Subject: New foldable camera drone for our toy range

Hello,

We sell outdoor toys through toy shops and online, and our customers keep asking for a small folding camera quadcopter for beginners. It is a cheap product, so cost matters more than anything except safety. We expect to sell 100,000 a year.

It must stay in drone class C0, so below 250 g ready to fly. Open, with its blade guards on, it may take up no more than 370 x 370 mm. Folded, it must fit a tray of 180 x 180 mm, 65 mm deep. The guards may come off for that. We want 12 minutes in the air on one charge.

Beginners fly badly. It will land at 1 m/s on one corner, on paths and short grass with grit about, and it will drift into walls. The guards must keep the blades off a flat wall. It should hold its place without help from the pilot, and send a forward view to a phone. One button on the aircraft must stop all rotors, whatever the electronics are doing.

It must work with our 2.4 GHz handset, and charge from the 5 V USB Micro-B lead that we already pack. A parent must be able to swap the battery without tools, and a propeller with one small household tool. Neither may go on the wrong way: a battery upside down, or a propeller on the wrong corner.

We mould plastics and assemble in our own plant. Around us are the usual suppliers of the toy trade: toolmakers, stampers, spring and wire shops, die casters, turners, painters and platers, printers, and houses for motors, circuit boards and cells.

Please send us a proposal.

# The design

**What the tray and the 12 minutes decide**

Two targets pull against each other: a 180 mm tray wants small rotors, and 12 minutes on a cheap cell wants large ones. For a given thrust, ideal hover power falls as the diameter grows. A rigid frame in the tray has room for four 90 mm propellers at most. I want 135.6 mm. The small ones need 135.6 / 90 = 1.5 times the power. I budget 22 W, so 12 minutes take 4.4 Wh. At 1.5 times that, the flight would take 6.6 Wh, the whole of a 3.7 V, 1.8 Ah cell. So the rotors are large and the arms fold.

The shafts stand 168 mm apart across and 160 mm along, which leaves 24 mm between the tips of front and rear propellers. Each arm is 46 mm from its fold to its rotor. If it folded down about a level axis, the pod would hang under the belly and the package would be about 71 mm deep. The arms therefore fold about upright posts, at 47.5 mm from the centreline and 52 mm fore and aft.

The rear arms swing 127° and lie along the body. If the front arms did the same, their shafts would stand only 12 mm from the rear ones, so for packing they stop at 100°. With the blades turned along the body, it then measures 155 x 153 x 54 mm.

That is with the guards off. A folded pod stands 48 mm from the centreline and its guard is 70 mm wide, so the guard would run into a body of 26 mm half width. I give each pod a level hinge, 27 mm out from the fold. With the pods turned down 90°, the arms fold with the guards on. This needs no tool, but the blades then stand upright beside the body, and the package is about 154 mm tall.

**Lifting it with cheap motors**

My mass budget is 137 g. Adding up the mouldings as drawn, I estimate 156 g with guards, so I size the hover for that: 1.53 N, or 0.38 N a rotor. Each propeller gives 0.7 N at 7,000 rpm for 6.6 mN m. The four give 2.8 N, which is 2.1 times the weight at 137 g and 1.8 times at 156 g. That takes 3.7 V at the motors, and the cell loses 0.3 V at 11 A, so it holds only while the cell is well charged; the thrust near the end of a charge is still to be worked out.

The cheap motor is a brushed coreless 8520. At its shaft it peaks at about 1.4 mN m, so it cannot turn this propeller directly. A 9-tooth pinion on a 44-tooth gear gives 4.9 to 1, which puts 5 mN m rated and 7 mN m peak at the rotor. Hover takes about 3.6 mN m at 5,200 rpm, inside the rating. Full throttle lies between the rating and the peak, so it is for short climbs.

The motor stands shaft down, with the gears at the bottom of the pod. The rotor shaft runs beside the motor in two bronze bushes, 25 mm apart from face to face, and the pod stays low. Lift passes from the gear's hub into the lower bush. A cover keeps grit off the teeth and forms the foot.

Two rotors turn each way. The counter-clockwise shafts have a 3 mm hexagon and the clockwise ones a 2.7 mm square. The square is 3.8 mm over its corners and the hexagon's socket at most 3.7 mm, while the hexagon is wider than the square's socket. Neither goes on the other.

**Folds that stay open, and give when hit**

Hinge screws that a child must tighten would cost little, but they work loose. I use detents. One coil spring in each arm presses two acetal plungers apart, one into a notch in the fold's post and one into notches in the pod's ears. The spring's rate is about 8 N/mm and it is fitted 2 mm short, so it pushes with 16 N.

In flight the fold sees only the rotor's reaction of 7 N mm, and I estimate that it lets go at 160 to 290 N mm. Lift presses the pod up on solid shoulders, so its detent holds only the pod's weight and knocks. That range depends on friction and is to be tested.

For the landing I take 10 N on one foot, which stops 156 g from 1 m/s in 9 mm. The foot is 19 mm beyond the pod's hinge, so the moment is 190 N mm. The shoulders bear about 4.8 mm from the hinge and carry 40 N between them, at about 10 MPa. ABS stands that.

**Body, pack and wiring**

The body is a lower shell and an upper frame. The frame's four posts are the arm pivots, and eight screws from below close the body through them and the arm roots. A white cover hides the frame's openings, and a silver trim runs round its tail.

A built-in battery would ground the aircraft for 4 hours at 0.45 A, so the pack slides out at the tail. It runs on two rails under six hooks, and a tongue of the belly latches it. The plug sits 1.5 mm above the pack's mid-height; an upside-down pack meets its upper half with a blank wall.

At full throttle the motors draw 4 x 2.6 A, and the whole aircraft about 11 A. The plug and the fuse are rated at 15 A. The power button pulls the processor's reset, and resistors on the motor switches then turn all four motors off without any firmware.

A camera looks out under the nose, and a flow sensor looks down through the belly to hold position. The radio for the handset has a 31 mm quarter-wave wire. The motor leads pass over the pod's hinge, along the arm's floor and round the post. They need 3 mm of slack for the pod and 8 mm for the arm.

**Moulds for 100,000 a year**

At this volume all plastic pieces are injection moulded, mostly with walls of 0.9 to 1.2 mm. The structure is ABS. Propellers and guards are polypropylene, which bends before it breaks. The gear and plungers are acetal, because they slide. Arms and pods are symmetrical about their own centreline, so one set of moulds serves all four corners. Only the arm beam, the motor carrier and the camera housing need side cores.

Each arm is built complete with its pod, motor and leads. Lights, sensors, camera and flight board go into the lower shell, the arms drop onto their journals, the leads are plugged in, and the frame closes it all. The propellers follow, each with one screw from above, and one of them gets a plated hub cap. Guards also come off with one screw.

**Check against the brief**

- Class C0: met for its mass, below 250 g, with a budget of 137 g and an estimate of 156 g. Its limits of 19 m/s in level flight and 120 m above take-off aren't shown; the firmware must keep to both, which is to be tested.
- Open size: met, 330 x 304 mm.
- Folded size: met with the guards off, 155 x 153 x 54 mm. No notch holds the front arms at 100°; only friction does, so the tray must be shaped to keep them there.
- 12 minutes: to be tested. The cell's 6.66 Wh at 22 W last 18 minutes on paper.
- Landing at 1 m/s: to be tested. The pod's stops are fine on paper at 10 N, but nothing yet shows that foot and arm give 9 mm on a hard path. That give, and the strength of the arm's root under 10 N x 46 mm = 460 N mm, must be worked out before release.
- Grit: to be tested. The gears are covered, but nothing is sealed.
- Blades off a flat wall: missed in a steep tilt or a hard knock; in level flight they clear it on paper, which is to be tested. The guards stand 13 mm proud of the blades at the sides but 4 mm at nose and tail, and a tilt near 25° uses that up. They are also soft: I estimate that 2 N upward on the bow lifts the legs by 10 mm, nearly up to the blades, and that about 3 N makes the guard yield at its screw. Pushed down, the bow folds the pod at 1 to 1.6 N. Before release, the guards must therefore reach further out, within the 370 mm, and they, their screw joint and the pod's detent must take a knock against a wall without letting the blades touch it. That will cost grams and a stiffer fold.
- Holding its place, phone view and handset: provided for, to be tested.
- Stop button: met for any fault of the firmware while the button is held down; on release the firmware restarts and must keep the rotors off. Missed for a fault of the hardware: a motor switch that fails closed keeps its rotor turning until the pack is pulled. So the aircraft must not be sold without a bigger and dearer switch under that button, whose own contact breaks the supply from the pack and stays open when the button is let go. The button now sinks only 1 mm, and a latching switch for 11 A wants more; whether one fits under the cover is still to be checked. The model doesn't yet have this switch or the changes to the guards, their screw joint and the pod's detent; it still shows all of them as they were.
- Charging lead: met, with a Micro-B socket in the pack.
- Swaps: met for the pack, which needs no tool, and for three propellers, which need a screwdriver. The fourth is to be tested, since its hub cap must first come off by fingernail, at about 23 N; if that is too much, the cap's press fit must be eased. Neither pack nor propeller fits wrongly.
- Cheap: not costed; the parts and moulds must be priced before you commit to it. The gears, bushes and folds are what I pay for long flight in a small tray.

design.py (build123d, millimetres) builds the pieces and their assembly, and ends with product, the parts list, where each made piece names the folder of its shop programs. Its other words: bodies: what moves as one, the first standing still; joins: how the copies of a body hold; joints: a tree, each at 0 in the pose drawn; after: joints that move first; holds_by: the pair that keeps a setting, or hand, or load; stops: copies that meet at the end of a range; couples: gears, screws, belts and cables; followers: pushed along until they touch; springs: their two ends; cables: drawn only; order: each copy with the way it comes from, and how far; show: about six seconds of the product at work; comes_out: pulls right out; limbs: a latch, tab or flap that bends as part of its piece; yearly: how many are made in a year; spec: the ratings, loads, sizes and flows of such a product; drives: what moves each axis; balances: it walks, flies, swims or balances; tolerances: datums, sizes and fits that matter, by piece. Part 1 of 2:

FILE: design.py
"""Foldable toy camera quadcopter: the nose points to -y, and the pack slides in from +y."""
import functools
import math

from build123d import *


# ---- Mouldings and screws ----
WALL, SHELL_WALL, FRAME_WALL, STUB_WALL, BEAM_WALL, CAMERA_WALL, COVER_WALL = 1.0, 0.9, 1.2, 1.1, 1.1, 1.1, 0.9
DRAFT, PIN_DRAFT, SHUT_DRAFT, LEAD_IN = 2.0, 0.7, 3, 0.3
SMALL_PILOT, SMALL_CLEAR, SMALL_BOSS, PILOT_DEPTH = 1.1, 1.7, 3.1, 4.8  # tapping screw 1.4 x 5
SHELL_PILOT, SHELL_CLEAR, SHELL_BOSS, SHELL_SEAT = 1.35, 2.0, 3.4, 3.5  # tapping screw 1.7 x 5

# ---- Axes ----
ROTOR_X, ROTOR_Y, ARM_ANGLE = 84, 80, 37.5
ARM_REACH, HINGE_U, HINGE_Z = 46, 27, 28.7  # from the arm's fold to the rotor and to the pod's hinge
ARM_FOLD, POD_FOLD = 127, 90  # travel of the folds
FOLD_X = ROTOR_X - ARM_REACH * math.cos(math.radians(ARM_ANGLE))
FOLD_Y = ROTOR_Y - ARM_REACH * math.sin(math.radians(ARM_ANGLE))
# Each corner: its side in x and y, and the angle at which its propeller stands
CORNERS = {"rear left": (1, 1, 138), "rear right": (-1, 1, 52), "front right": (-1, -1, 141), "front left": (1, -1, 50)}

# ---- Body ----
# Half outlines (x, y, corner radius) from nose to tail
BELLY, TRAY_Z, SPLIT, CROWN_Z = 8.5, 22.4, 29, 43
CROWN_ACROSS, CROWN_ALONG, CROWN_Y = 68, 450, -10
HULL = [(0, -71.5, 40), (18.6, -65.6, 4.5), (26, -54.4, 5), (26, -20, 4), (21.4, -14, 3), (21.4, 5, 3), (25.5, 12.5, 6), (21, 48.8, 5), (0, 54, 45)]
COVER = [(0, -71.6, 40), (18.6, -65.6, 4), (26, -54.4, 4), (26, -19.9, 3), (18.2, -9.3, 1.5), (12.3, 34, 0), (0, 36.4, 45)]
TRIM_OUT = [(0, -1, 0), (17, -1, 0), (25.3, 13, 4), (20.7, 48.5, 5), (0, 53.7, 45)]
TRIM_IN = [(0, -6, 0), (15, -6, 0), (15, 8, 0), (18.4, 13.8, 1.5), (14.8, 44, 1.5), (0, 46.3, 60)]
KEEL = [(0, -54.5, 30), (13, -52, 6), (18.8, -42, 10), (18.8, 70, 0), (0, 70, 0)]  # pack bay
NOSE_WINDOW = [(0, -66, 0), (12.5, -64, 3), (12.5, -53, 3), (22.5, -51, 3), (22.5, -32, 8), (10, -18, 8), (0, -18, 0)]  # under the cover
WAIST_Y, WAIST_WALL = (-23, 2), 1.45  # the frame's thicker waist between the windows
SEAM_TAB = (19.8, -4, 1.2, 3.2)  # a tab on each side of the shell, inside the frame's wall: x, y, long, high
TAIL_WINDOW = [(0, 1.5, 0), (15, 1.5, 3), (12, 24.5, 3), (3.6, 24.5, 1), (3.6, 33.5, 2), (0, 33.5, 0)]  # under the cover
FRAME_EDGE, TRAY_EDGE, KEEL_EDGE, COVER_EDGE, TRIM_EDGE = 0.6, 3, 4, 2.2, 1
KEEL_TOP, KEEL_END, KEEL_DRAFT = 25, 46, 3
COVER_RISE, TRIM_RISE, SEAM = 2.6, 1.1, 0.15
COVER_SCREWS, CUP_DEPTH = [(7.5, 28.5), (16.5, -57)], 2.7  # each with its mirror image
TRIM_PEGS, PEG_D = [(21, 17), (16, 45.5)], 1.6
BUTTON_Y, BUTTON_D, TONGUE_W, TONGUE_END, BUTTON_SLOT = -3, 12.2, 6.6, -13.8, 0.6
BUTTON_GAP, BUTTON_STROKE = 0.4, 1  # to the switch, and to the stop on the frame
SYMBOL_D, SYMBOL_LINE, SYMBOL_RISE = 7.4, 1.0, 0.3

# ---- Stubs and the forks of the arm folds: u runs out along the arm from the fold, v across it ----
KNUCKLE_R, STUB_TAPER, STUB_LENGTH, STUB_EDGE = 7.5, 4.3, 40, 1.5
JOURNAL_D, POST_R, POST_FOOT, POST_CORES, FOLD_PLAY = 5.4, 4.6, 27.7, (2.7, 1.8), 0.25
ROOT_SCREW_U, DIMPLE_D, DIMPLE_Y = -25.4, 2, 41
SEAT_Z, WEB_Z, SOCKET_Z = 24.6, 25.6, 26.1  # under the shell screws' heads, on their webs, on their sockets
LIGHT_U, LIGHT_HOLES, LIGHT_Z, LIGHT_SIZE = -19, 4.6, 29.2, (6.4, 13, 0.8)  # lights
LENS_D, LENS_TUBE, LENS_BORE = 4, 5.3, 3.2

# ---- Folding arm ----
ARM_BOTTOM, ARM_SEAM, ARM_TOP, ARM_EDGE = 24.5, 26.4, 33.9, 1.5
FORK_FLOOR, FORK_ROOF = ARM_BOTTOM - 0.1, ARM_TOP + 0.1
STUB_BOTTOM, STUB_TOP, ARM_CEILING, ARM_FLOOR = FORK_FLOOR - STUB_WALL, FORK_ROOF + STUB_WALL, ARM_TOP - BEAM_WALL, ARM_BOTTOM + BEAM_WALL
HUB_R, SHOULDER_U, ARM_HALF, ARM_TAPER, ARM_END = 5.9, 2, 6.9, 0.046, 34
LOBE_D, LOBE_SPAN = 4.4, 15.6
HINGE_SEAT, HINGE_BORE, HINGE_PIN_D, HINGE_PIN_L, PIN_KNURL_D, PIN_KNURL_L = 1.5, 1.6, 1.47, 13.8, 1.56, 2.2
PIN_HEAD, PIN_SEAT_V = (2.2, 0.6), 7  # the pin's head, and the shoulder in each lobe that stops it
VENT_U, VENT_PITCH, VENT_SIZE = (16.3, 21.3, 27.4), 2.7, (2.1, 1.2)
ARM_SCREW_U, NECK, EAR_V, STOP_U, STOP_Z = 18.8, 2.6, (1.3, 4.2), 30.8, 31  # the pod's two ears, and the shoulders on them that stop it

# ---- Detents ----
# At a friction of 0.2 to 0.3 the arm lets go at 160 to 290 N mm (3.5 to 6 N at the rotor), the pod at 100 to 170 N mm (3.5 to 6 N at the foot).
FLANK, NOSE_R, MOUTH_R, NOTCH_DEPTH, NOTCH_SHIFT, EAR_R = 37, 1, 1.2, 1.25, 0.15, 3.9
SOFT_FLANK, SOFT_DEPTH = 10, 0.55  # the gentler notch that keeps the pod folded
SPRING_WIRE, SPRING_D, SPRING_COILS, SPRING_FREE, SPRING_U, SPRING_Z = 0.7, 4.4, 6, 11, (5.7, 14.7), 29.6  # 16 N as fitted, 24 N out of a notch
PLUNGER_HALF, PLUNGER_Z, PLUNGER_TRAVEL, JAW_U, SLIDE_PLAY = 3.3, 27.4, (-0.3, 1.2), (3.3, 7.4), 0.1
CROSSHEAD, TINE_V, TINE_HALF, TINE_END = 1.6, 1.9, 1.7, 23  # the pod's plunger is a fork, so that daylight passes the middle vents

# ---- Pod ----
# x runs out along the arm from the rotor shaft
MODULE, PINION_TEETH, GEAR_TEETH, SHIFT, BACKLASH = 0.3, 9, 44, 0.35, 0.08
MOTOR_U = -MODULE * (PINION_TEETH + GEAR_TEETH) / 2
MOTOR_D, MOTOR_L, MOTOR_Z, MOTOR_SHAFT, END_CAP = 8.5, 20, 10, 1, 1  # 8520 coreless motor, sold with its pinion on
PINION_Z, PINION_L, GEAR_Z, GEAR_FACE, GEAR_HUB = 5.3, 3, 5.8, 2, 4.2
BUSH_ID, BUSH_OD, BUSH_L = 2, 4, 2
PLATE_Z, DECK_Z, TOWER_TOP, TOWER_D, TOWER_BORE = 9, 29.5, 38.3, 6, 3.3
SOCKET_D, SOCKET_TOP, MOTOR_GRIP, SOCKET_WINDOW = 10.6, 30.5, 3, (14.5, 26.5)
GEAR_CASE = [(8.2, -8.2, 8.2), (8.2, 8.2, 8.2), (-9, 8.2, 4), (-13.4, 2.2, 3), (-13.4, -2.2, 3), (-9, -8.2, 4)]
CASE_Z, CASE_SCREW, FOOT_D = 3.2, (-7.5, 4.8), 5.6
SHAFT_D, SHAFT_END, KNURL_D, KNURL_TOP, END_PLAY = 1.97, 4.7, 1.8, 8.6, 0.2
BELL_U, BELL_FOOT, BELL_RIM, BELL_TOP, SPOKE_Z, BLISTER_D = -6, 18, 15.7, 39.5, 37.6, 9
TOWER_WAIST = 5.4  # between the plate and the deck
CAP_HOLE = 4.6  # round the turning corners of the shaft's head
SPOKE_WINDOW = [(2.3, -1.7, 0.6), (9, -6, 0), (9, 6, 0), (2.3, 1.7, 0.6)]
EAR_U, EAR_SPAN = (-7.8, -4.2), 21.2  # the ears that centre the cap
LUG_U, LUG_D, YOKE_D, PRONG_V, PRONG_END = 6.3, 4.2, 12.6, (4.3, 6.6), -3
LUG_PILOT = 7.5  # deep enough for the screw to hold the cap alone when the guard is off

# ---- Guard ----
GUARD_R, GUARD_BOW, GUARD_CORNERS = 86, 8.4, (16, 8.5)
GUARD_SPREAD, GUARD_ROOT = (23.6, 22.9), (7.15, 1.6)  # outer and inner edge of a leg: angle, and width at the shaft
HOOK_U, HOOK_V, HOOK_Z = (-5.5, 1.5, 6.5), (6.9, 8.7), (25.4, 28.4)  # the hooks under the deck
# The legs run level, 13 mm under the blades, on a rib that goes right round
# 2 N on the bow lift the legs by 2 mm if it pushes level, and by 10 mm if it pushes up.
GUARD_T, YOKE_T, YOKE_TAPER, GUARD_KNEE, KNEE_R, GUARD_SLOPE = 0.8, 2.2, (9.5, 13), 68, 12, 25
RIB_W, RIB_DEPTH, RIB_ROOT, RIB_CORNER = 1.2, (5.2, 3, 1), (6, 7.3), 12  # depth at the root, the knee and the bow
GUARD_TOP, YOKE_RISE = DECK_Z + YOKE_T, 2.4

# ---- Propeller ----
# (chord, pitch angle, thickness) at even steps from the hub: 0.7 N for 6.6 mN m at 7000 rpm
PROP_D, BLADE_Z, TIP_R, CAMBER, CONE, BLADE_STEP, BLADE_EDGE = 135.6, 45.5, 3, 0.05, 1.5, 7, 0.7
BLADE = [(10.4, 0, 1.5), (11.7, 13, 1.5), (14.8, 18, 1.35), (16.9, 18.5, 1.2), (16.4, 17, 1.1), (15.3, 15.5, 1), (14.2, 14, 0.95), (13.1, 12.5, 0.9), (12, 11.5, 0.9), (10.9, 10.5, 0.85), (9.8, 9.5, 0.85)]
PROP_HUB, HUB_BOTTOM, HUB_TOP, RECESS_D, RECESS_Z, SHAFT_TOP = 8.4, 40, 49, 6.2, 46.5, 45.5
PROP_STEM, PROP_SCREW, PROP_THREAD, TAP_DRILL = 5.8, 1.6, 3.7, 1.25
DRIVE_CCW, DRIVE_CW = (6, 3), (4, 2.7)  # sides and width of the shaft's head: a propeller fits only a shaft of its own hand
HUB_CAP_D, HUB_CAP_H, HUB_CAP_GRIP = 8.8, 4.6, 0.1
NAIL_NOTCH = (3.4, 3, 0.8)  # under the cap's rim: from this radius, wide, high

# ---- Pack ----
PACK = [(0, -21, 0), (16, -21, 2.5), (16, 51.8, 2.2), (0, 54.6, 50)]
PACK_Z, PACK_SEAM, PACK_TOP, PACK_WALL, PACK_EDGE, PACK_PLAY = 11, 17.5, 24, 0.9, 2, 0.3
CELL_SIZE, CELL_Y = (29, 60, 10), 19.9  # 102960 pouch cell
PACK_PEGS, PLUG_NOSE, CELL_PAD = (12.2, -17.9), (8, 4.5, 4), (16, 30, 1.6)
PLUG_Z, PLUG_FLOAT = 19, 0.3  # the plug stands 1.5 above the pack's middle: upside down, the pack meets it with a blank wall
BLADE_X = (-2.2, 2.2)  # plus and minus, in the pack and in the aircraft alike
PACK_VENTS = {PACK_Z: ((2.3, 6.9), ((-6, 14), (17, 35))), PACK_TOP: ((10.2,), ((-6, 18), (21, 45)))}  # slots that cool the cell: x, and y from and to
PROTECTOR, PROTECTOR_Y, CELL_PADS = (27.6, 11, 1), -15.4, [(-6.4, -3.2), (11.8, -1.4)]
THERMISTOR_PADS, THERMISTOR_SIZE = [(-5.9, 0.2), (-5.9, -1.15)], (3, 0.5, 2.8)
USB_Y = PROTECTOR_Y + PROTECTOR[2] + 1.2
BELLY_VENTS, BELLY_VENT_X, BELLY_VENT_W = [-49, *range(-18, 18, 6)], (3, 8.8), 4.5  # cool the Wi-Fi board and the pack
LATCH_W, LATCH_T, LATCH_ROOT, LATCH_Y, LATCH_TAB, LATCH_BITE, LATCH_BEND, RAIL_X = 12, 1.5, 23, 41, 49, 1.15, 4.8, 10
LATCH_Z, SPRUE_Y = BELLY + SHELL_WALL - LATCH_T, -8  # the underside of the latch, and of the pad that the shell is filled through
PACK_STOP_X, PACK_HOOK_Y, PACK_HOOK = 12, (-14, 7, 32), (13, 4.2, 1.7)  # hooks over the pack: from this x, long, thick

# ---- Electrics ----
# Boards, plugs, camera and sensors
BOARD_Z, BOARD_T, BOARD_HALF, BOARD_Y, EAR_D = 28.5, 0.8, 18.2, (-33, 21), 5.4
BOARD_SCREWS = [(20.4, 14.5), (20.4, -21.5)]
SWITCH_SIZE, SWITCH_H = (6, 6, 3.5), 5
BAROMETER, FOAM_SIZE = (-12, -6), (8, 8, 4)
PLUG_HALF, PLUG_BACK, PLUG_PINS_Y = 5, -26.4, -23.8
FLOW_SCREW, WIFI_SCREW, CAMERA_SCREW = (7.5, -36), (12, -41), (7.6, -59.3)
LOW_BOSS_Z, WIFI_Z, FLOW_LENS = 15, 20, 6
CAMERA_CASE = [(0, -65, 0), (10, -65, 4), (10, -55, 3), (0, -55, 0)]
CAMERA_FLOOR, CAMERA_SIDE, CAMERA_EYE, BEZEL_D, BEZEL_L = 12.5, 8.5, 5, 7.6, 1.5
CAMERA_Z = CAMERA_FLOOR + CAMERA_WALL + CAMERA_SIDE / 2
RIBBON_Y, ANTENNA_Y, ANTENNA_D, ANTENNA_L = -56.8, -62.6, 2.6, 22
MOTOR_PLUG_X, LIGHT_PLUG_X, PLUG_OVERHANG = 14.2, 7, 2
MOTOR_PLUG, LIGHT_PLUG, VIDEO_PLUG = (7.5, 10.2, 4.2), (4, 6.3, 2.9), (6, 6.3, 2.9)  # JST EH and SH, mated
MOTOR_PLUS, LIGHT_PLUS = -1.25, 0.5  # where pin 1, the plus, lies across each of these plugs as make_plug draws it
RADIO_PAD, LIGHT_PAD = (0, 16.5), (-1.9, 2.5)  # the light board's plus pad; its minus is the mirror image
RIBBON_SOCKET = (7, 2.5, 1)
RADIO_D, RADIO_L, RADIO_RISE = 0.6, 31, 4.7
BOARD_TOP = BOARD_Z + BOARD_T


# ======== Shapes that many pieces use ========
def tan(degrees):
    return math.tan(math.radians(degrees))


def whole(half):
    """A half outline and its mirror image; points on the centre line count only where they are rounded."""
    return [p for p in half if p[0] or p[2]] + [(-x, y, r) for x, y, r in reversed(half) if x]


def pair(*places):
    return [(side * x, y) for x, y in places for side in (1, -1)]


def outline(corners, inset=0.0, z=0.0):
    """A level wire, counter-clockwise through corners (x, y, radius), moved in by inset."""
    points, arcs = [Vector(x, y, z) for x, y, _ in corners], []
    for k, (point, corner) in enumerate(zip(points, corners)):
        a, b = (point - points[k - 1]).normalized(), (points[(k + 1) % len(points)] - point).normalized()
        turn = math.atan2(a.cross(b).Z, a.dot(b))
        point += Vector(-a.Y - b.Y, a.X + b.X) * (inset / (1 + a.dot(b)))
        r = corner[2] and max(corner[2] - inset * math.copysign(1, turn), 0.2)
        reach = r * math.tan(abs(turn) / 2)
        arcs.append((point - a * reach, point + (b - a).normalized() * (r / math.cos(turn / 2) - r), point + b * reach))
    edges = []
    for arc, following in zip(arcs, arcs[1:] + arcs[:1]):
        if (arc[0] - arc[2]).length > 1e-6:
            edges.append(Edge.make_three_point_arc(*arc))
        if (arc[2] - following[0]).length > 1e-6:
            edges.append(Edge.make_line(arc[2], following[0]))
    return Wire(edges)


def prism(corners, z0, z1, inset=0.0, draft=0.0, edge=0.0):
    """From z0 to z1, narrowing by its draft, with an edge radius at z1."""
    if draft:
        solid = Solid.make_loft([outline(corners, inset, z0), outline(corners, inset + abs(z1 - z0) * tan(draft), z1)], ruled=True)
    else:
        solid = Solid.extrude(Face(outline(corners, inset, z0)), (0, 0, z1 - z0))
    return solid.fillet(edge, [e for e in solid.edges() if abs(e.center().Z - z1) < 1e-4]) if edge > 0.1 else solid


def block(x0, x1, y0, y1, z0, z1, draft=0.0, r=0.0):
    (x0, x1), (y0, y1) = sorted((x0, x1)), sorted((y0, y1))
    return prism([(x0, y0, r), (x1, y0, r), (x1, y1, r), (x0, y1, r)], z0, z1, draft=draft)


def peg(x, y, d, z0, z1, draft=PIN_DRAFT):
    """A boss or a core pin, d across at z0, narrowing toward z1."""
    base, length = Plane((x, y, z0), x_dir=(1, 0, 0), z_dir=(0, 0, z1 - z0)), abs(z1 - z0)
    return Solid.make_cone(d / 2, d / 2 - length * tan(draft), length, base) if draft else Solid.make_cylinder(d / 2, length, base)


def rod(start, way, d, length):
    return Solid.make_cylinder(d / 2, length, Plane(start, z_dir=way))


def funnel(mouth, way, d, deep=LEAD_IN):
    """The lead-in at the mouth of a hole."""
    return Solid.make_cone(d / 2 + deep, d / 2, deep, Plane(mouth, z_dir=way))


def across(corners, half):
    """A section (x, z, radius), drawn out to both sides along y."""
    return Solid.extrude(Plane.XZ.offset(-half) * Face(outline(corners)), (0, -2 * half, 0))


def lathe(corners, x=0.0):
    """A section (radius, z, corner radius), turned about an upright axis."""
    return Solid.revolve(Plane.XZ * Face(outline(corners)), 360, Axis.Z).translate((x, 0, 0))


def regular(sides, flats):
    reach = flats / 2 / math.cos(math.pi / sides)
    return [(reach * math.cos(a), reach * math.sin(a), 0) for a in (2 * math.pi * k / sides for k in range(sides))]


def notched(radius, *notches, mouth=35):
    """Corners of a round cam, counter-clockwise. Each V-notch: (direction, flank angle, depth, side); the flank on that side alone meets the plunger,
    which so presses the joint on its stop. A mouth is rounded, and joins the circle at that angle from its notch."""
    corners, (cos, sin) = [], (math.cos(math.radians(mouth)), math.sin(math.radians(mouth)))
    for (angle, flank, depth, side), following in zip(notches, [n[0] for n in notches[1:]] + [notches[0][0] + 360]):
        slope, shift = tan(flank), -side * NOTCH_SHIFT
        apex = radius - depth - abs(shift) * slope
        widths = [(radius - apex * cos - way * shift * sin) / (slope * cos + sin) for way in (-1, 1)]
        notch = [(apex + widths[0] * slope, shift - widths[0], MOUTH_R), (apex, shift, NOSE_R / 2), (apex + widths[1] * slope, shift + widths[1], MOUTH_R)]
        turned = [(Vector(x, y).rotate(Axis.Z, angle), r) for x, y, r in notch]
        steps = math.ceil((following - angle - 2 * mouth) / 90)
        step = (following - angle - 2 * mouth) / steps
        turned += [(Vector(radius / math.cos(math.radians(step / 2)), 0).rotate(Axis.Z, angle + mouth + (k + 0.5) * step), radius) for k in range(steps)]
        corners += [(p.X, p.Y, r) for p, r in turned]
    return corners


def add_all(*solids, mode=Mode.ADD):
    add(list(solids), mode=mode)


def cut(*solids):
    add(list(solids), mode=Mode.SUBTRACT)


# ======== Body ========
def crown_at(x, y, rise=0.0):
    """Height of the body's doubly curved top, raised by rise."""
    return CROWN_Z + rise - x * x / (2 * (CROWN_ACROSS + rise)) - (y - CROWN_Y) ** 2 / (2 * CROWN_ALONG)


@functools.cache
def crown(rise=0.0):
    """All that lies under that top."""
    wide, long, steps = 36, 85, (-1, 0, 1)
    sag = crown_at(0, CROWN_Y, rise) - crown_at(wide, CROWN_Y, rise), crown_at(0, CROWN_Y) - crown_at(0, CROWN_Y + long)
    poles = [[(i * wide, CROWN_Y + j * long, CROWN_Z + rise + sag[0] * (1 - 2 * i * i) + sag[1] * (1 - 2 * j * j)) for j in steps] for i in steps]
    return Solid.extrude(Face.make_bezier_surface(poles), (0, 0, -50 - rise))


def crowned(half, z0, rise, inset, edge):
    """An outline drawn up to the crown, with a rounded shoulder."""
    solid = (prism(whole(half), z0, CROWN_Z + 5, inset, DRAFT) & crown(rise - inset)).solid()
    top = solid.faces().sort_by(Axis.Z)[-1]
    return solid.fillet(edge - inset, top.edges()) if edge - inset > 0.15 else solid


def four(*solids):
    """Features of the rear left stub, placed at all four corners."""
    placed = [s.moved(Location((FOLD_X, FOLD_Y, 0), ARM_ANGLE)) for s in solids]
    placed += [s.mirror(Plane.YZ) for s in placed]
    return placed + [s.mirror(Plane.XZ) for s in placed]


def stub(far, inset=0.0):
    """One half of a stub, from the shells' seam to the level far."""
    tip = KNUCKLE_R / math.cos(math.radians(STUB_TAPER)) - KNUCKLE_R * tan(STUB_TAPER)
    root = tip + (KNUCKLE_R + STUB_LENGTH) * tan(STUB_TAPER)
    plan = [(KNUCKLE_R, -tip, KNUCKLE_R), (KNUCKLE_R, tip, KNUCKLE_R), (-STUB_LENGTH, root, 0), (-STUB_LENGTH, -root, 0)]
    return prism(plan, SPLIT, far - math.copysign(inset, far - SPLIT), inset, DRAFT, STUB_EDGE - inset)


def arm_half(u):
    return ARM_HALF - (u - SHOULDER_U) * ARM_TAPER


def folded_flank(u, back=0.0):
    """A point on the side of the folded arm, in the stub."""
    point = Vector(u, -arm_half(u) - back).rotate(Axis.Z, -ARM_FOLD)
    return point.X, point.Y, 0


def fork(far):
    """The room in which the arm swings; in the upper frame its two ends are the stops."""
    near, out = folded_flank(SHOULDER_U), folded_flank(18)
    plan = [(10, out[1], 0), (10, 10, 0), (SHOULDER_U, 10, 0), (SHOULDER_U, near[1], 0), near, out]
    return prism(plan, SPLIT, FORK_ROOF if far > SPLIT else FORK_FLOOR, -0.05 if far > SPLIT else -0.3, 3)


def fork_wall(far):
    """Closes the stub behind the folded arm, and leaves a way for the leads."""
    plan = [folded_flank(3, -0.4), folded_flank(3, 1.55), folded_flank(16, 1.55), folded_flank(16, -0.4)]
    return (prism(plan, far, SPLIT, -0.1, PIN_DRAFT) & stub(far, WALL / 2)).solid()


@functools.cache
def frame_skin(inset=0.0):
    return crowned(HULL, SPLIT, 0, inset, FRAME_EDGE).fuse(*four(stub(STUB_TOP, inset * STUB_WALL / FRAME_WALL)))


def cup_floor(x, y):
    return round(crown_at(x, y) - CUP_DEPTH, 1)


def fold_post():
    """The arm's journal and the cam of its detent: a notch for each end of the travel, a lead-in below, and four core holes."""
    cam, neck = notched(POST_R, (-ARM_FOLD, FLANK, NOTCH_DEPTH, 1), (0, FLANK, NOTCH_DEPTH, -1)), POST_FOOT + 2 * LEAD_IN
    post = prism(cam, FORK_ROOF, neck, draft=PIN_DRAFT).fuse(prism(cam, neck, POST_FOOT, (FORK_ROOF - neck) * tan(PIN_DRAFT), 35))
    places = [Vector(POST_CORES[0], 0).rotate(Axis.Z, turn - ARM_FOLD / 2) for turn in (0, 120, 180, 240)]
    return post.cut(*(peg(p.X, p.Y, POST_CORES[1], POST_FOOT, FORK_ROOF) for p in places))


def make_upper_frame():
    with BuildPart() as frame:
        add(frame_skin())
        cut(frame_skin(FRAME_WALL))
        # The thicker waist takes the twist of a landing past the windows
        waist = block(-30, 30, *WAIST_Y, CROWN_Z, SPLIT, DRAFT) & crowned(HULL, SPLIT, 0, FRAME_WALL / 2, 0)
        add(waist.cut(crowned(HULL, SPLIT, 0, WAIST_WALL, 0)).solid())
        add_all(*four(fork_wall(STUB_TOP)))
        cut(*four(fork(STUB_TOP)))
        add_all(*four(fold_post(), peg(0, 0, SHELL_BOSS + 0.05, POST_FOOT, WEB_Z), peg(ROOT_SCREW_U, 0, SHELL_BOSS + 0.15, FORK_ROOF, WEB_Z)))
        cut(*four(*(peg(u, 0, SHELL_PILOT, WEB_Z, FORK_ROOF - STUB_WALL) for u in (0, ROOT_SCREW_U))))
        cut(*four(peg(ROOT_SCREW_U, 0, DIMPLE_D, STUB_TOP, STUB_TOP - 0.2, 30)), peg(0, DIMPLE_Y, DIMPLE_D, CROWN_Z, STUB_TOP, 0).cut(crown(-0.2)).solid())
        # Cups that take the cover's bosses
        for x, y in pair(*COVER_SCREWS):
            floor = cup_floor(x, y)
            add((peg(x, y, SMALL_BOSS + 2.1, floor - FRAME_WALL, CROWN_Z, -DRAFT) & crown(-FRAME_WALL / 2)).solid())
            cut(peg(x, y, SMALL_BOSS + 0.2, floor, CROWN_Z + 1, -DRAFT), peg(x, y, SMALL_CLEAR, floor - FRAME_WALL, floor, 0))
        # The bridge between the two windows is the button's stop
        cut(*(prism(whole(window), STUB_TOP + 0.5, CROWN_Z + 1) for window in (NOSE_WINDOW, TAIL_WINDOW)))
        cut(peg(0, BUTTON_Y, 3, STUB_TOP, CROWN_Z + 1, 0))
        cut(*(peg(x, y, PEG_D + 0.15, crown_at(x, y) - 1.6, CROWN_Z, 0) for x, y in pair(*TRIM_PEGS)))
    return frame.part


def tail(half=30.0, top=KEEL_TOP + 1):
    """What lies behind the open end of the pack bay."""
    lean = tan(KEEL_DRAFT)
    side = [(KEEL_END - (BELLY - 5) * lean, 5, 0), (80, 5, 0), (80, top, 0), (KEEL_END + (top - BELLY) * lean, top, 0)]
    return across(side, half).rotate(Axis.Z, 90)


def pack_mouth():
    return tail(PACK[1][0] + PACK_PLAY, PACK_TOP + PACK_PLAY)


@functools.cache
def shell_skin(inset=0.0):
    tray = prism(whole(HULL), SPLIT, TRAY_Z + inset, inset, DRAFT, TRAY_EDGE - inset)
    keel = prism(whole(KEEL), KEEL_TOP, BELLY + inset, inset, KEEL_DRAFT, KEEL_EDGE - inset).cut(tail())
    return tray.fuse(keel, *four(stub(STUB_BOTTOM, inset * STUB_WALL / SHELL_WALL)))


def pack_hook(side, y):
    """A side guide with a hook over the pack, and the window under it. The hook's underside rises toward the tail, and catches a tilted pack's nose."""
    (x, long, thick), roof = PACK_HOOK, PACK_TOP + PACK_PLAY
    spread, guide = (roof + thick - BELLY + 1) * tan(SHUT_DRAFT), PACK[1][0] + PACK_PLAY
    tower = block(side * (x - spread), side * 20.5, y - long / 2 - spread, y + long / 2 + spread, BELLY - 1, roof + thick, SHUT_DRAFT)
    under = across([(y - 5, 0, 0), (y + 5, 0, 0), (y + 5, roof + 5 * tan(22), 0), (y, roof, 0), (y - 5, roof, 0)], 30).rotate(Axis.Z, 90)
    return (tower & shell_skin(SHELL_WALL / 2)).solid(), ((tower & under).solid() & block(-guide, guide, y - 9, y + 9, BELLY, roof + thick, PIN_DRAFT)).solid()


def pack_hooks():
    return zip(*(pack_hook(side, y) for side in (1, -1) for y in PACK_HOOK_Y))


def make_lower_shell():
    floor, shelf, stub_floor = BELLY + SHELL_WALL, TRAY_Z + SHELL_WALL, FORK_FLOOR
    with BuildPart() as shell:
        add(shell_skin())
        cut(shell_skin(SHELL_WALL))
        cut(pack_mouth())
        add_all(*four(fork_wall(STUB_BOTTOM)))
        cut(*four(fork(STUB_BOTTOM)))
        # Sockets for the frame's posts; the outer ones are the arms' lower journals
        for u in (0, ROOT_SCREW_U):
            add_all(*four(peg(u, 0, JOURNAL_D, stub_floor - 0.4, SOCKET_Z - LEAD_IN, 0), peg(u, 0, JOURNAL_D, SOCKET_Z - LEAD_IN, SOCKET_Z, 30)))
            cut(*four(peg(u, 0, SHELL_SEAT, TRAY_Z - 1, SEAT_Z), peg(u, 0, SHELL_CLEAR, SEAT_Z, WEB_Z, 0), peg(u, 0, SHELL_BOSS + 0.15, WEB_Z, SOCKET_Z, -5)))
        # Two tabs lead the frame down onto the seam, and keep its sides flush
        x, y, long, high = SEAM_TAB
        add_all(*(block(side * (x - 1.4), side * x, y - long / 2, y + long / 2, SPLIT, SPLIT + high, DRAFT) for side in (1, -1)))
        add_all(*((block(side * (x - 1.4), side * (x + 2), y - long / 2, y + long / 2, SPLIT, shelf - 0.3, -PIN_DRAFT) & shell_skin(SHELL_WALL / 2)).solid() for side in (1, -1)))
        # Lights: a window, a screw boss and a post with a pip
        cut(*four(peg(LIGHT_U, 0, LENS_D + 0.2, STUB_BOTTOM, stub_floor, 0)))
        add_all(*four(*(peg(LIGHT_U, v, SMALL_BOSS, LIGHT_Z, stub_floor - 0.3, -PIN_DRAFT) for v in (LIGHT_HOLES, -LIGHT_HOLES))))
        add_all(*four(peg(LIGHT_U, LIGHT_HOLES, SMALL_CLEAR - 0.3, LIGHT_Z, LIGHT_Z + 1)))
        cut(*four(peg(LIGHT_U, -LIGHT_HOLES, SMALL_PILOT, LIGHT_Z, LIGHT_Z - PILOT_DEPTH)))
        # Bosses of the flight board, the flow sensor and the Wi-Fi board
        for places, foot, top in ((BOARD_SCREWS, shelf, BOARD_Z), ([FLOW_SCREW], floor, LOW_BOSS_Z), ([WIFI_SCREW], floor, WIFI_Z)):
            add_all(*(peg(x, y, SMALL_BOSS, top, foot - 0.3, -PIN_DRAFT) for x, y in pair(*places)))
            cut(*(peg(x, y, SMALL_PILOT, top, top - PILOT_DEPTH) for x, y in pair(*places)))
        cut(peg(0, FLOW_SCREW[1], FLOW_LENS + 0.6, BELLY, floor, 0))
        # Nose: the camera's screws and ribbon, and two saddles for the antenna
        cut(*(peg(x, y, SMALL_CLEAR, TRAY_Z, shelf, 0) for x, y in pair(CAMERA_SCREW)), block(-3.5, 3.5, RIBBON_Y - 0.8, RIBBON_Y + 0.8, TRAY_Z, shelf, r=0.5))
        add_all(*(block(x - 0.7, x + 0.7, ANTENNA_Y + side * 1.4, ANTENNA_Y + side * 2.8, shelf - 0.3, shelf + 2, 1) for x in (-2.5, 2.5) for side in (1, -1)))
        cut(*(block(*(side * x for x in BELLY_VENT_X), y, y + BELLY_VENT_W, BELLY, floor, r=1) for side in (1, -1) for y in BELLY_VENTS))
        # A cradle takes the pack's push on the flight board's plug
        half, back = PLUG_HALF + SEAM, PLUG_BACK - SEAM
        cradle = block(-half - 1.2, half + 1.2, back - 1.2, back + 3, floor - 0.3, PLUG_Z + 1, PIN_DRAFT)
        add(cradle.cut(block(-half, half, back, back + 5, PLUG_Z - 3, PLUG_Z + 1, -DRAFT), block(-half, half, back, back + 5, PLUG_Z - 3, floor - 0.3, PIN_DRAFT / 1.2)).solid())
        # Pack bay: two stops, two rails, and six hooks that keep the pack down on them
        add_all(*(block(x - 0.6, x + 0.6, PACK[0][1] - 5, PACK[0][1] + 0.05, floor - 0.3, PACK_SEAM - 1.5, PIN_DRAFT) for x in (PACK_STOP_X, -PACK_STOP_X)))
        add_all(*(block(x - 0.5, x + 0.5, PACK[0][1], KEEL_END - 0.5, floor - 0.3, PACK_Z - 0.05, 1) for x in (RAIL_X, -RAIL_X)))
        hooks, windows = pack_hooks()
        add_all(*hooks)
        cut(*windows)
        # The latch is a tongue of the floor. Its barb is square toward the pack's ridge, and a nail pulls its tab down to let go.
        cut(*(block(side * LATCH_W / 2, side * (LATCH_W / 2 + 1), LATCH_ROOT, KEEL_END + 2, BELLY, floor, r=0.45) for side in (1, -1)))
        under, barb = LATCH_Z, PACK_Z - SEAM
        tongue = [(LATCH_ROOT - 4, BELLY, 0), (LATCH_ROOT - 1, under, 0), (LATCH_TAB, under, 0.3), (LATCH_TAB, under + 0.9, 0.3), (KEEL_END + 0.2, floor, 0), (LATCH_Y + 3.8, floor, 0),
                  (LATCH_Y + 1.2, barb, 0), (LATCH_Y, barb, 0), (LATCH_Y, floor, 0), (LATCH_ROOT - 4, floor, 0)]
        add_all(across(tongue, LATCH_W / 2).rotate(Axis.Z, 90), peg(0, SPRUE_Y, 4.4, BELLY, LATCH_Z, 45))
    return shell.part


@functools.cache
def cover_skin(inset=0.0):
    return crowned(COVER, STUB_TOP, COVER_RISE, inset, COVER_EDGE)


def make_top_cover():
    with BuildPart() as cover:
        add(cover_skin())
        cut(cover_skin(COVER_WALL))
        cut(crown())
        for x, y in pair(*COVER_SCREWS):
            floor = cup_floor(x, y)
            add(peg(x, y, SMALL_BOSS, floor, crown_at(x, y, COVER_RISE - COVER_WALL / 2), -PIN_DRAFT))
            cut(peg(x, y, SMALL_PILOT, floor, floor + PILOT_DEPTH - 0.3))
        # The button is a tongue of the cover, with a plunger down to the switch and a collar that stops on the frame
        with BuildSketch(Plane.XY.offset(CROWN_Z)):
            for less, mode in ((0, Mode.ADD), (2 * BUTTON_SLOT, Mode.SUBTRACT)):
                with Locations((0, BUTTON_Y)):
                    Circle((BUTTON_D - less) / 2, mode=mode)
                    Rectangle(TONGUE_W - less, BUTTON_Y - TONGUE_END + less, align=(Align.CENTER, Align.MAX), mode=mode)
        extrude(amount=COVER_RISE + 1, mode=Mode.SUBTRACT)
        add(peg(0, BUTTON_Y, 2, BOARD_TOP + SWITCH_H + BUTTON_GAP, crown_at(0, BUTTON_Y, COVER_RISE - COVER_WALL / 2), -PIN_DRAFT))
        add(peg(0, BUTTON_Y, 4.6, crown_at(0, BUTTON_Y, BUTTON_STROKE), crown_at(0, BUTTON_Y, COVER_RISE - COVER_WALL / 2), -DRAFT))
        with BuildSketch(Plane.XY.offset(crown_at(0, BUTTON_Y, COVER_RISE - COVER_WALL / 2))):
            with Locations((0, BUTTON_Y)):
                Circle(SYMBOL_D / 2)
                Circle(SYMBOL_D / 2 - SYMBOL_LINE, mode=Mode.SUBTRACT)
                Rectangle(3 * SYMBOL_LINE, SYMBOL_D, align=(Align.CENTER, Align.MAX), mode=Mode.SUBTRACT)
                Rectangle(SYMBOL_LINE, SYMBOL_D / 2 + 0.5, align=(Align.CENTER, Align.MAX))
        extrude(amount=COVER_WALL / 2 + SYMBOL_RISE)
    return cover.part


def make_trim():
    with BuildPart() as trim:
        add(crowned(TRIM_OUT, STUB_TOP, TRIM_RISE, 0, TRIM_EDGE))
        cut(crown())
        cut(prism(whole(TRIM_IN), STUB_TOP - 1, CROWN_Z + 5), prism(whole(COVER), STUB_TOP - 1, CROWN_Z + 5, -SEAM))
        cut(block(-30, 30, -5, 1, STUB_TOP - 1, CROWN_Z + 5))
        add_all(*(peg(x, y, PEG_D, crown_at(x, y, TRIM_RISE / 2), crown_at(x, y) - 1.2) for x, y in pair(*TRIM_PEGS)))
    return trim.part


def camera_skin(inset=0.0):
    return prism(whole(CAMERA_CASE), TRAY_Z, CAMERA_FLOOR + inset, inset, 1, 2 - inset)


def make_camera_housing():
    front = CAMERA_CASE[0][1]
    with BuildPart() as housing:
        add(camera_skin())
        cut(camera_skin(CAMERA_WALL))
        add(rod((0, front + 0.7, CAMERA_Z), (0, -1, 0), BEZEL_D, BEZEL_L + 0.7))
        cut(rod((0, front + 2, CAMERA_Z), (0, -1, 0), CAMERA_EYE, 5))
        add_all(*(peg(x, y, SMALL_BOSS, TRAY_Z, CAMERA_FLOOR + 0.7, -PIN_DRAFT) for x, y in pair(CAMERA_SCREW)))
        cut(*(peg(x, y, SMALL_PILOT, TRAY_Z, TRAY_Z - PILOT_DEPTH) for x, y in pair(CAMERA_SCREW)))
    return housing.part


def make_light_lens():
    floor, top = FORK_FLOOR, LIGHT_Z - SEAM
    with BuildPart() as lens:
        add(lathe([(0, STUB_BOTTOM - 0.4, 0), (LENS_D / 2, STUB_BOTTOM - 0.4, 0.8), (LENS_D / 2, floor, 0), (LENS_TUBE / 2 + 0.05, floor, 0),
                   (LENS_TUBE / 2, top, 0), (0, top, 0)]))
        cut(peg(0, 0, LENS_BORE, top, floor + 1, 1))
    return lens.part


# ======== Folding arm ========
def arm_skin(far, inset=0.0):
    """The beam (far above the seam) or its undercover (below): a tapered bar on a round hub."""
    end, edge = far - math.copysign(inset, far - ARM_SEAM), ARM_EDGE - inset
    plan = [(SHOULDER_U, -ARM_HALF, 0), (ARM_END + 3, -arm_half(ARM_END + 3), 0), (ARM_END + 3, arm_half(ARM_END + 3), 0), (SHOULDER_U, ARM_HALF, 0)]
    bar = prism(plan, ARM_SEAM, end, inset, 1)
    bar = bar.fillet(edge, [e for e in bar.edges() if abs(e.center().Z - end) < 1e-4 and e.length > 20])
    return bar.fuse(peg(0, 0, 2 * (HUB_R - inset), ARM_SEAM, end, 1))


def wire_slot(reach=HUB_R + 1):
    return block(-reach, 1, -HUB_R - 1, HUB_R + 1, ARM_SEAM, POST_FOOT, SHUT_DRAFT)


def cheek_relief():
    """Room for the pod's swing under the arm's end. The level step in each cheek stops the open pod."""
    return across([(HINGE_U + 2.4, ARM_SEAM, 0), (ARM_END + 4, ARM_SEAM, 0), (ARM_END + 4, STOP_Z, 0), (STOP_U - 0.3, STOP_Z, 0.3), (STOP_U - 0.45, HINGE_Z - 0.5, 2)], ARM_HALF)


def inside_wall(u0, u1, v, z0, z1):
    """A rib on each side, from v out into the beam's wall."""
    return [block(u0, u1, side * v, side * (arm_half(u1) - 0.5), z0, z1, PIN_DRAFT) for side in (1, -1)]


def post_bore():
    return peg(0, 0, 2 * POST_R + FOLD_PLAY, ARM_TOP, POST_FOOT)


def jaw_gap():
    guide = PLUNGER_HALF + SLIDE_PLAY
    return block(0, JAW_U[1] + 1, -guide, guide, ARM_CEILING, POST_FOOT, -PIN_DRAFT)


def make_arm_beam():
    guide, side_v, pads_u = PLUNGER_HALF + SLIDE_PLAY, EAR_V[1] + SLIDE_PLAY, SPRING_U[1] + CROSSHEAD - PLUNGER_TRAVEL[0]
    with BuildPart() as beam:
        add(arm_skin(ARM_TOP))
        cut(arm_skin(ARM_TOP, BEAM_WALL))
        # A sleeve runs on the post. Two jaws guide the fold's plunger, and go on below the seam as the undercover's dowels.
        add(peg(0, 0, 2 * HUB_R - 0.8, ARM_CEILING, POST_FOOT).cut(jaw_gap()).solid())
        add_all(*inside_wall(SHOULDER_U + 0.7, JAW_U[1], guide, ARM_CEILING, ARM_SEAM))
        add_all(*(block(JAW_U[0], JAW_U[1] - 0.08, side * (guide + 0.08), side * (arm_half(JAW_U[1]) - BEAM_WALL - 0.05), ARM_SEAM, ARM_FLOOR + 0.1, 8) for side in (1, -1)))
        cut(post_bore(), peg(0, 0, 2 * (POST_R + LEAD_IN), ARM_TOP, ARM_TOP - LEAD_IN, 35), wire_slot())
        # Pads over the pod's plunger and ribs beside it, thrust faces for the pod's ears, and the boss of the undercover's screw
        add_all(*(pad for u in (pads_u, TINE_END - 2.2) for pad in inside_wall(u, u + 1.2, guide, ARM_CEILING, HINGE_Z + TINE_HALF + SLIDE_PLAY)))
        add_all(*(rib for u in (SPRING_U[1], TINE_END - 2.2) for rib in inside_wall(u, u + 1.2, side_v, ARM_CEILING, HINGE_Z - TINE_HALF)))
        add_all(*inside_wall(HINGE_U - 1.8, HINGE_U + 1.8, side_v - 0.03, ARM_CEILING, ARM_SEAM))
        add(peg(ARM_SCREW_U, 0, SMALL_BOSS + 0.1, ARM_CEILING, ARM_FLOOR))
        cut(peg(ARM_SCREW_U, 0, SMALL_PILOT, ARM_FLOOR, ARM_FLOOR + PILOT_DEPTH))
        # The end follows the motor cap, and its cheeks are cut back for the pod's swing
        cut(peg(ARM_REACH + BELL_U, 0, BELL_FOOT - 0.6, ARM_TOP, ARM_SEAM, -PIN_DRAFT))
        cut(cheek_relief())
        for side in (1, -1):
            lobe = rod((HINGE_U, side * (EAR_V[1] + 0.7), HINGE_Z), (0, side, 0), LOBE_D, LOBE_SPAN / 2 - EAR_V[1] - 0.7)
            add(lobe.fillet(1, [lobe.edges().filter_by(GeomType.CIRCLE).sort_by(Axis.Y)[-(side > 0)]]))
            cut(rod((HINGE_U, side * PIN_SEAT_V, HINGE_Z), (0, side, 0), PIN_HEAD[0] + 0.1, 2), funnel((HINGE_U, side * PIN_SEAT_V, HINGE_Z), (0, -side, 0), HINGE_SEAT, 0.15))
        cut(rod((HINGE_U, -LOBE_SPAN, HINGE_Z), (0, 1, 0), HINGE_SEAT, 2 * LOBE_SPAN))
        with BuildSketch(Plane.XY.offset(ARM_TOP)):
            with Locations(*((u, k * VENT_PITCH) for u in VENT_U for k in (-1, 0, 1))):
                SlotOverall(*VENT_SIZE)
        extrude(amount=-BEAM_WALL, mode=Mode.SUBTRACT)
    return beam.part


def make_arm_undercover():
    def ledges(u0, u1, v, top):
        """Two blocks that fit between the beam's walls."""
        return [prism([(u0, v, 0), (u1, v, 0), (u1, arm_half(u1) - BEAM_WALL - 0.03, 0), (u0, arm_half(u0) - BEAM_WALL - 0.03, 0)], ARM_SEAM, top, draft=DRAFT),
                prism([(u0, v, 0), (u1, v, 0), (u1, arm_half(u1) - 0.8, 0), (u0, arm_half(u0) - 0.8, 0)], ARM_FLOOR, ARM_SEAM)]

    with BuildPart() as cover:
        add(arm_skin(ARM_BOTTOM))
        cut(arm_skin(ARM_BOTTOM, BEAM_WALL))
        cut(peg(0, 0, JOURNAL_D + FOLD_PLAY, ARM_BOTTOM, ARM_FLOOR, 0))
        cut(block(HINGE_U - NECK, ARM_END + 5, -ARM_HALF, ARM_HALF, ARM_BOTTOM, ARM_SEAM))  # this end stops the folded pod
        # Ledges under the two plungers, the first against the beam's dowels, and a rib under the spring
        blocks = ledges(JAW_U[1], JAW_U[1] + 2.4, PLUNGER_HALF - 0.6, PLUNGER_Z - SLIDE_PLAY) + ledges(SPRING_U[1] - 1, TINE_END, PLUNGER_HALF + 0.2, HINGE_Z - TINE_HALF - SLIDE_PLAY)
        add_all(*blocks, *(b.mirror(Plane.XZ) for b in blocks))
        add(block(SPRING_U[0] + 0.5, SPRING_U[1] - 2, -0.5, 0.5, ARM_FLOOR, SPRING_Z - SPRING_D / 2 - SLIDE_PLAY, DRAFT))
        cut(peg(ARM_SCREW_U, 0, SMALL_CLEAR, ARM_BOTTOM, ARM_FLOOR, 0))
        with BuildSketch(Plane.XY.offset(ARM_BOTTOM)):
            with Locations((VENT_U[0] - 0.3, 0), (VENT_U[1] + 0.3, 0)):
                SlotOverall(*VENT_SIZE)
        extrude(amount=BEAM_WALL, mode=Mode.SUBTRACT)
    return cover.part


def spring_pocket():
    half = SPRING_D / 2 + SLIDE_PLAY
    return block(SPRING_U[0] - 0.05, JAW_U[1] + 3.5, -half, half, PLUNGER_Z, SPRING_Z + SPRING_D / 2 + 0.05, PIN_DRAFT)


def make_fold_plunger():
    """A wedge nose with a pocket for the spring behind it, and two ears that keep it in the arm until the post goes in."""
    nose, front, ears, top = POST_R - NOTCH_DEPTH - 0.05, SPRING_U[0] - 1, JAW_U[1] - PLUNGER_TRAVEL[0], ARM_CEILING - SLIDE_PLAY
    half = [(front, -(front - nose) / tan(FLANK), 0), (front, -PLUNGER_HALF, LEAD_IN), (ears, -PLUNGER_HALF, 0), (ears, -PLUNGER_HALF - 1, 0), (ears + 1.2, -PLUNGER_HALF - 1, 0)]
    with BuildPart() as plunger:
        add(prism([(nose, 0, NOSE_R), *half, *((u, -v, r) for u, v, r in reversed(half))], PLUNGER_Z, top, draft=PIN_DRAFT))
        cut(spring_pocket())
    return plunger.part


def make_pod_plunger():
    """A crosshead with a pip for the spring, and two tines with wedge noses; z runs along the spring's axis, from its seat."""
    x, nose = SPRING_Z - HINGE_Z, HINGE_U - EAR_R + NOTCH_DEPTH - SPRING_U[1]
    with BuildPart() as plunger:
        add_all(*(block(x - TINE_HALF, x + TINE_HALF, side * TINE_V, side * EAR_V[1], CROSSHEAD, nose, PIN_DRAFT) for side in (1, -1)))
        add(across([(x - 4, 0, 0), (x + 4, 0, 0), (x + 4, nose - 4 * tan(FLANK), 0), (x, nose, NOSE_R), (x - 4, nose - 4 * tan(FLANK), 0)], ARM_HALF), mode=Mode.INTERSECT)
        add(block(-SPRING_D / 2, x + TINE_HALF, -EAR_V[1], EAR_V[1], 0, CROSSHEAD))
        add(peg(0, 0, SPRING_D - 2 * SPRING_WIRE - 0.2, 0, -1.5, 10))
    return plunger.part


def make_detent_spring():
    with BuildPart() as spring:
        Cylinder(SPRING_D / 2, SPRING_U[1] - SPRING_U[0], align=(Align.CENTER, Align.CENTER, Align.MIN))
        Hole(SPRING_D / 2 - SPRING_WIRE)
    return spring.part


def hinge_pin_section():
    """Knurled under its head, where it grips a lobe, and pointed at the other end."""
    r, knurl, (head, high) = HINGE_PIN_D / 2, PIN_KNURL_D / 2, PIN_HEAD  # the knurl is drawn plain, at its crests
    return [(0, -high), (head / 2, -high), (head / 2, 0), (knurl, 0), (knurl, PIN_KNURL_L), (r, PIN_KNURL_L + 0.2), (r, HINGE_PIN_L - 0.6), (r - LEAD_IN, HINGE_PIN_L), (0, HINGE_PIN_L)]


def make_hinge_pin():
    with BuildPart() as pin:
        with BuildSketch(Plane.XZ):
            Polygon(*hinge_pin_section(), align=None)
        revolve(axis=Axis.Z)
    return pin.part


# ======== Pod ========
def roof(z, rise):
    """All on one side of a shallow roof along x: the draft of faces that the side cores form."""
    far, drop = z + math.copysign(12, rise), z - 12 * rise
    section = [(-12, drop, 0), (0, z, 0), (12, drop, 0), (12, far, 0), (-12, far, 0)]
    return across(section if rise > 0 else section[::-1], 30).rotate(Axis.Z, 90)

def socket_pin():
    """The motor's room: a hole for the pinion, a tight seat, and a tapered lead-in above it."""
    seat, grip = MOTOR_D / 2 - 0.04, MOTOR_Z + MOTOR_GRIP
    return lathe([(0, PLATE_Z, 0), (2, PLATE_Z, 0), (2, MOTOR_Z, 0), (seat, MOTOR_Z, 0), (seat, grip, 0),
                  (seat + (ARM_TOP - grip) * tan(0.6), ARM_TOP, 0), (0, ARM_TOP, 0)], MOTOR_U)


def ear_slot():
    """Between the pod's ears: the way of the motor's leads."""
    return block(HINGE_U - ARM_REACH - EAR_R - 2, MOTOR_U - SOCKET_D / 2 - 0.1, -EAR_V[0], EAR_V[0], ARM_TOP, HINGE_Z - EAR_R - 0.5, PIN_DRAFT)


def make_motor_carrier():
    hinge, stop = HINGE_U - ARM_REACH, STOP_U - ARM_REACH
    with BuildPart() as carrier:
        add(prism(GEAR_CASE, PLATE_Z, PLATE_Z + 2).cut(roof(PLATE_Z + 1.2, tan(DRAFT))))
        # Deck under the cap and the guard, clear of the arm's cheeks
        deck = peg(BELL_U, 0, BELL_FOOT, DECK_Z - 2, DECK_Z, 0).fuse(peg(0, 0, YOKE_D, DECK_Z - 2, DECK_Z, 0))
        deck = deck.fuse(block(*EAR_U, -EAR_SPAN / 2, EAR_SPAN / 2, DECK_Z - 2, DECK_Z))
        add(deck.cut(roof(DECK_Z - 1.2, -tan(1)), block(-20, MOTOR_U - 2.4, -12, 12, DECK_Z - 3, DECK_Z)))
        add_all(*(block(*EAR_U, side * (EAR_SPAN / 2 - 1.4), side * EAR_SPAN / 2, DECK_Z, DECK_Z + 2, DRAFT) for side in (1, -1)))
        add_all(peg(MOTOR_U, 0, SOCKET_D, PLATE_Z, SOCKET_TOP, 0), peg(0, 0, TOWER_D + 0.15, DECK_Z, TOWER_TOP))
        seat, neck = PLATE_Z + BUSH_L + 1, DECK_Z - 2.5
        add(lathe([(0, PLATE_Z, 0), (TOWER_D / 2, PLATE_Z, 0), (TOWER_D / 2, seat, 0), (TOWER_WAIST / 2, seat + 1, 0), (TOWER_WAIST / 2, neck - 1, 0), (TOWER_D / 2, neck, 0), (TOWER_D / 2, DECK_Z, 0), (0, DECK_Z, 0)]))
        add(block(MOTOR_U, 0, -1.7, 1.7, PLATE_Z, DECK_Z))
        add_all(peg(LUG_U, 0, SMALL_BOSS + 0.2, DECK_Z - LUG_PILOT - WALL, DECK_Z, 0), block(0, LUG_U, -0.6, 0.6, DECK_Z - LUG_PILOT - WALL, DECK_Z))
        # Two ears: each a notched cam on a neck, with a shoulder that bears on the step in the arm's cheek
        cam = notched(EAR_R, (180, FLANK, NOTCH_DEPTH, 1), (270, SOFT_FLANK, SOFT_DEPTH, 0), mouth=40)
        neck = [(hinge + 2, HINGE_Z - NECK, 0), (MOTOR_U - 2, HINGE_Z - NECK, 0), (MOTOR_U - 2, DECK_Z - 0.6, 0), (stop + 3.4, DECK_Z - 0.6, 0), (stop + 2.2, STOP_Z, 0), (hinge + 2, STOP_Z, 0)]
        ears = across([(hinge + u, HINGE_Z + z, r) for u, z, r in cam], EAR_V[1]).fuse(across(neck, EAR_V[1]), block(stop, stop + 2.2, -arm_half(ARM_END), arm_half(ARM_END), STOP_Z - 2, STOP_Z))
        add(ears.cut(ear_slot()).solid())
        cut(rod((hinge, -EAR_V[1], HINGE_Z), (0, 1, 0), HINGE_BORE, 2 * EAR_V[1]), *(funnel((hinge, side * EAR_V[1], HINGE_Z), (0, -side, 0), HINGE_BORE) for side in (1, -1)))
        # Motor socket, with a window on each side
        cut(socket_pin())
        cut(across([(MOTOR_U + side * 2.7, SOCKET_WINDOW[k], 2) for side, k in ((-1, 0), (1, 0), (1, 1), (-1, 1))], SOCKET_D))
        # Shaft tower: a bush seat at each end
        for mouth, way in ((PLATE_Z, 1), (TOWER_TOP, -1)):
            cut(peg(0, 0, BUSH_OD - 0.06, mouth, mouth + way * BUSH_L, 0), peg(0, 0, TOWER_BORE, mouth, (PLATE_Z + TOWER_TOP) / 2))
        cut(peg(LUG_U, 0, SMALL_PILOT, DECK_Z, DECK_Z - LUG_PILOT))
        for side in (1, -1):
            add(peg(CASE_SCREW[0], side * CASE_SCREW[1], SMALL_BOSS + 0.1, PLATE_Z, CASE_Z + WALL))
            cut(peg(CASE_SCREW[0], side * CASE_SCREW[1], SMALL_PILOT, CASE_Z + WALL, CASE_Z + WALL + PILOT_DEPTH))
    return carrier.part


def case_skin(inset=0.0):
    cup = prism(GEAR_CASE, PLATE_Z, CASE_Z + inset, inset, 1, 1.6 - inset)
    r = FOOT_D / 2 - inset
    return cup.fuse(lathe([(0, inset, 0), (r - 0.7, inset, 1.4 - inset), (r, CASE_Z + inset + 0.2, 0), (0, CASE_Z + inset + 0.2, 0)]))


def make_gear_cover():
    with BuildPart() as cover:
        add(case_skin())
        cut(case_skin(WALL))
        cut(*(peg(CASE_SCREW[0], side * CASE_SCREW[1], SMALL_CLEAR, CASE_Z, CASE_Z + WALL, 0) for side in (1, -1)))
    return cover.part


def bell_skin(inset=0.0):
    """The cap: a cone over the motor, and a blister round the shaft's tower."""
    bell = lathe([(0, DECK_Z, 0), (BELL_FOOT / 2 - inset, DECK_Z, 0), (BELL_RIM / 2 - inset, BELL_TOP, 0 if inset else 0.4), (0, BELL_TOP, 0)], BELL_U)
    if inset:
        bell = bell.cut(block(-20, 20, -20, 20, SPOKE_Z + WALL - inset, BELL_TOP))
    return bell.fuse(peg(0, 0, BLISTER_D - 2.6 * inset, DECK_Z, BELL_TOP - inset, PIN_DRAFT if inset else DRAFT))


def bell_notches():
    """Open toward the deck: one for the arm, two for the guard's prongs."""
    prongs = [block(PRONG_END - 0.5, 6, side * (PRONG_V[0] - 0.2), side * (PRONG_V[1] + 0.3), DECK_Z, GUARD_TOP + 0.3, 3) for side in (1, -1)]
    return [block(-18, -10, -6.1, 6.1, DECK_Z, ARM_TOP + 0.3, 3), *prongs]


def make_motor_cap():
    well = BELL_RIM - 2 * WALL
    blister = peg(0, 0, BLISTER_D - 0.7, SPOKE_Z - 1, BELL_TOP, 0)
    with BuildPart() as cap:
        add(bell_skin())
        cut(bell_skin(WALL))
        # Three spokes lie sunk inside the rim
        cut(peg(BELL_U, 0, well, BELL_TOP, SPOKE_Z + WALL, 0).cut(blister, peg(BELL_U, 0, 4.2, SPOKE_Z, BELL_TOP - 0.4, 0)))
        window = prism(SPOKE_WINDOW, SPOKE_Z, BELL_TOP + 1) & peg(0, 0, well - 0.3, SPOKE_Z, BELL_TOP + 1, 0)
        cut(*(window.solid().rotate(Axis.Z, angle).translate((BELL_U, 0, 0)).cut(peg(0, 0, BLISTER_D + 0.1, DECK_Z, BELL_TOP + 2, 0)) for angle in (60, 180, 300)))
        cut(peg(0, 0, CAP_HOLE, BELL_TOP - WALL, BELL_TOP, 0), *bell_notches())
        add(peg(BELL_U - 0.5, 0, 1.6, MOTOR_Z + MOTOR_L + 0.1, SPOKE_Z + 0.3, -PIN_DRAFT))  # keeps the motor down
        add(prism([(3.8, -1.9, 0), (LUG_U + 1.9, -1.9, 1.9), (LUG_U + 1.9, 1.9, 1.9), (3.8, 1.9, 0)], DECK_Z, DECK_Z + WALL))
        cut(peg(LUG_U, 0, SMALL_CLEAR, DECK_Z, DECK_Z + WALL, 0))
    return cap.part


def guard_layer(under, top=0.0):
    """A dish that follows the guard's upper face, from top below it down to under, a list of (radius, depth below it, corner radius)."""
    level = lambda r: GUARD_TOP + max(r - GUARD_KNEE, 0) * tan(GUARD_SLOPE)
    section = [*under, (under[-1][0], top, 0), (GUARD_KNEE, top, KNEE_R), (0, top, 0)]
    return lathe([(r, level(r) - depth, corner) for r, depth, corner in section]).rotate(Axis.Z, 180)


def guard_rib():
    """Along the middle of both legs and the bow."""
    (u0, v0), slope, radius, touch = RIB_ROOT, tan(sum(GUARD_SPREAD) / 2), GUARD_R - GUARD_BOW / 2, math.radians(16)
    u1 = (radius - (v0 - u0 * slope) * math.sin(touch)) / (math.cos(touch) + slope * math.sin(touch))
    loop = lambda u: [(u, -v0 - (u - u0) * slope, 0), (u1, -v0 - (u1 - u0) * slope, RIB_CORNER), (radius / math.cos(touch), 0, radius), (u1, v0 + (u1 - u0) * slope, RIB_CORNER), (u, v0 + (u - u0) * slope, 0)]
    high, low = GUARD_TOP + 10, HOOK_Z[0]
    wall = prism(loop(u0), high, low, -RIB_W / 2, PIN_DRAFT).cut(prism(loop(0), high, low, RIB_W / 2, -PIN_DRAFT))
    depths = [GUARD_T + depth for depth in RIB_DEPTH]
    return (wall & guard_layer([(0, depths[0], 0), (YOKE_TAPER[0], depths[0], 0), (GUARD_KNEE + 2, depths[1], KNEE_R), (GUARD_R + 6, depths[2], 0)], GUARD_T / 2)).solid()
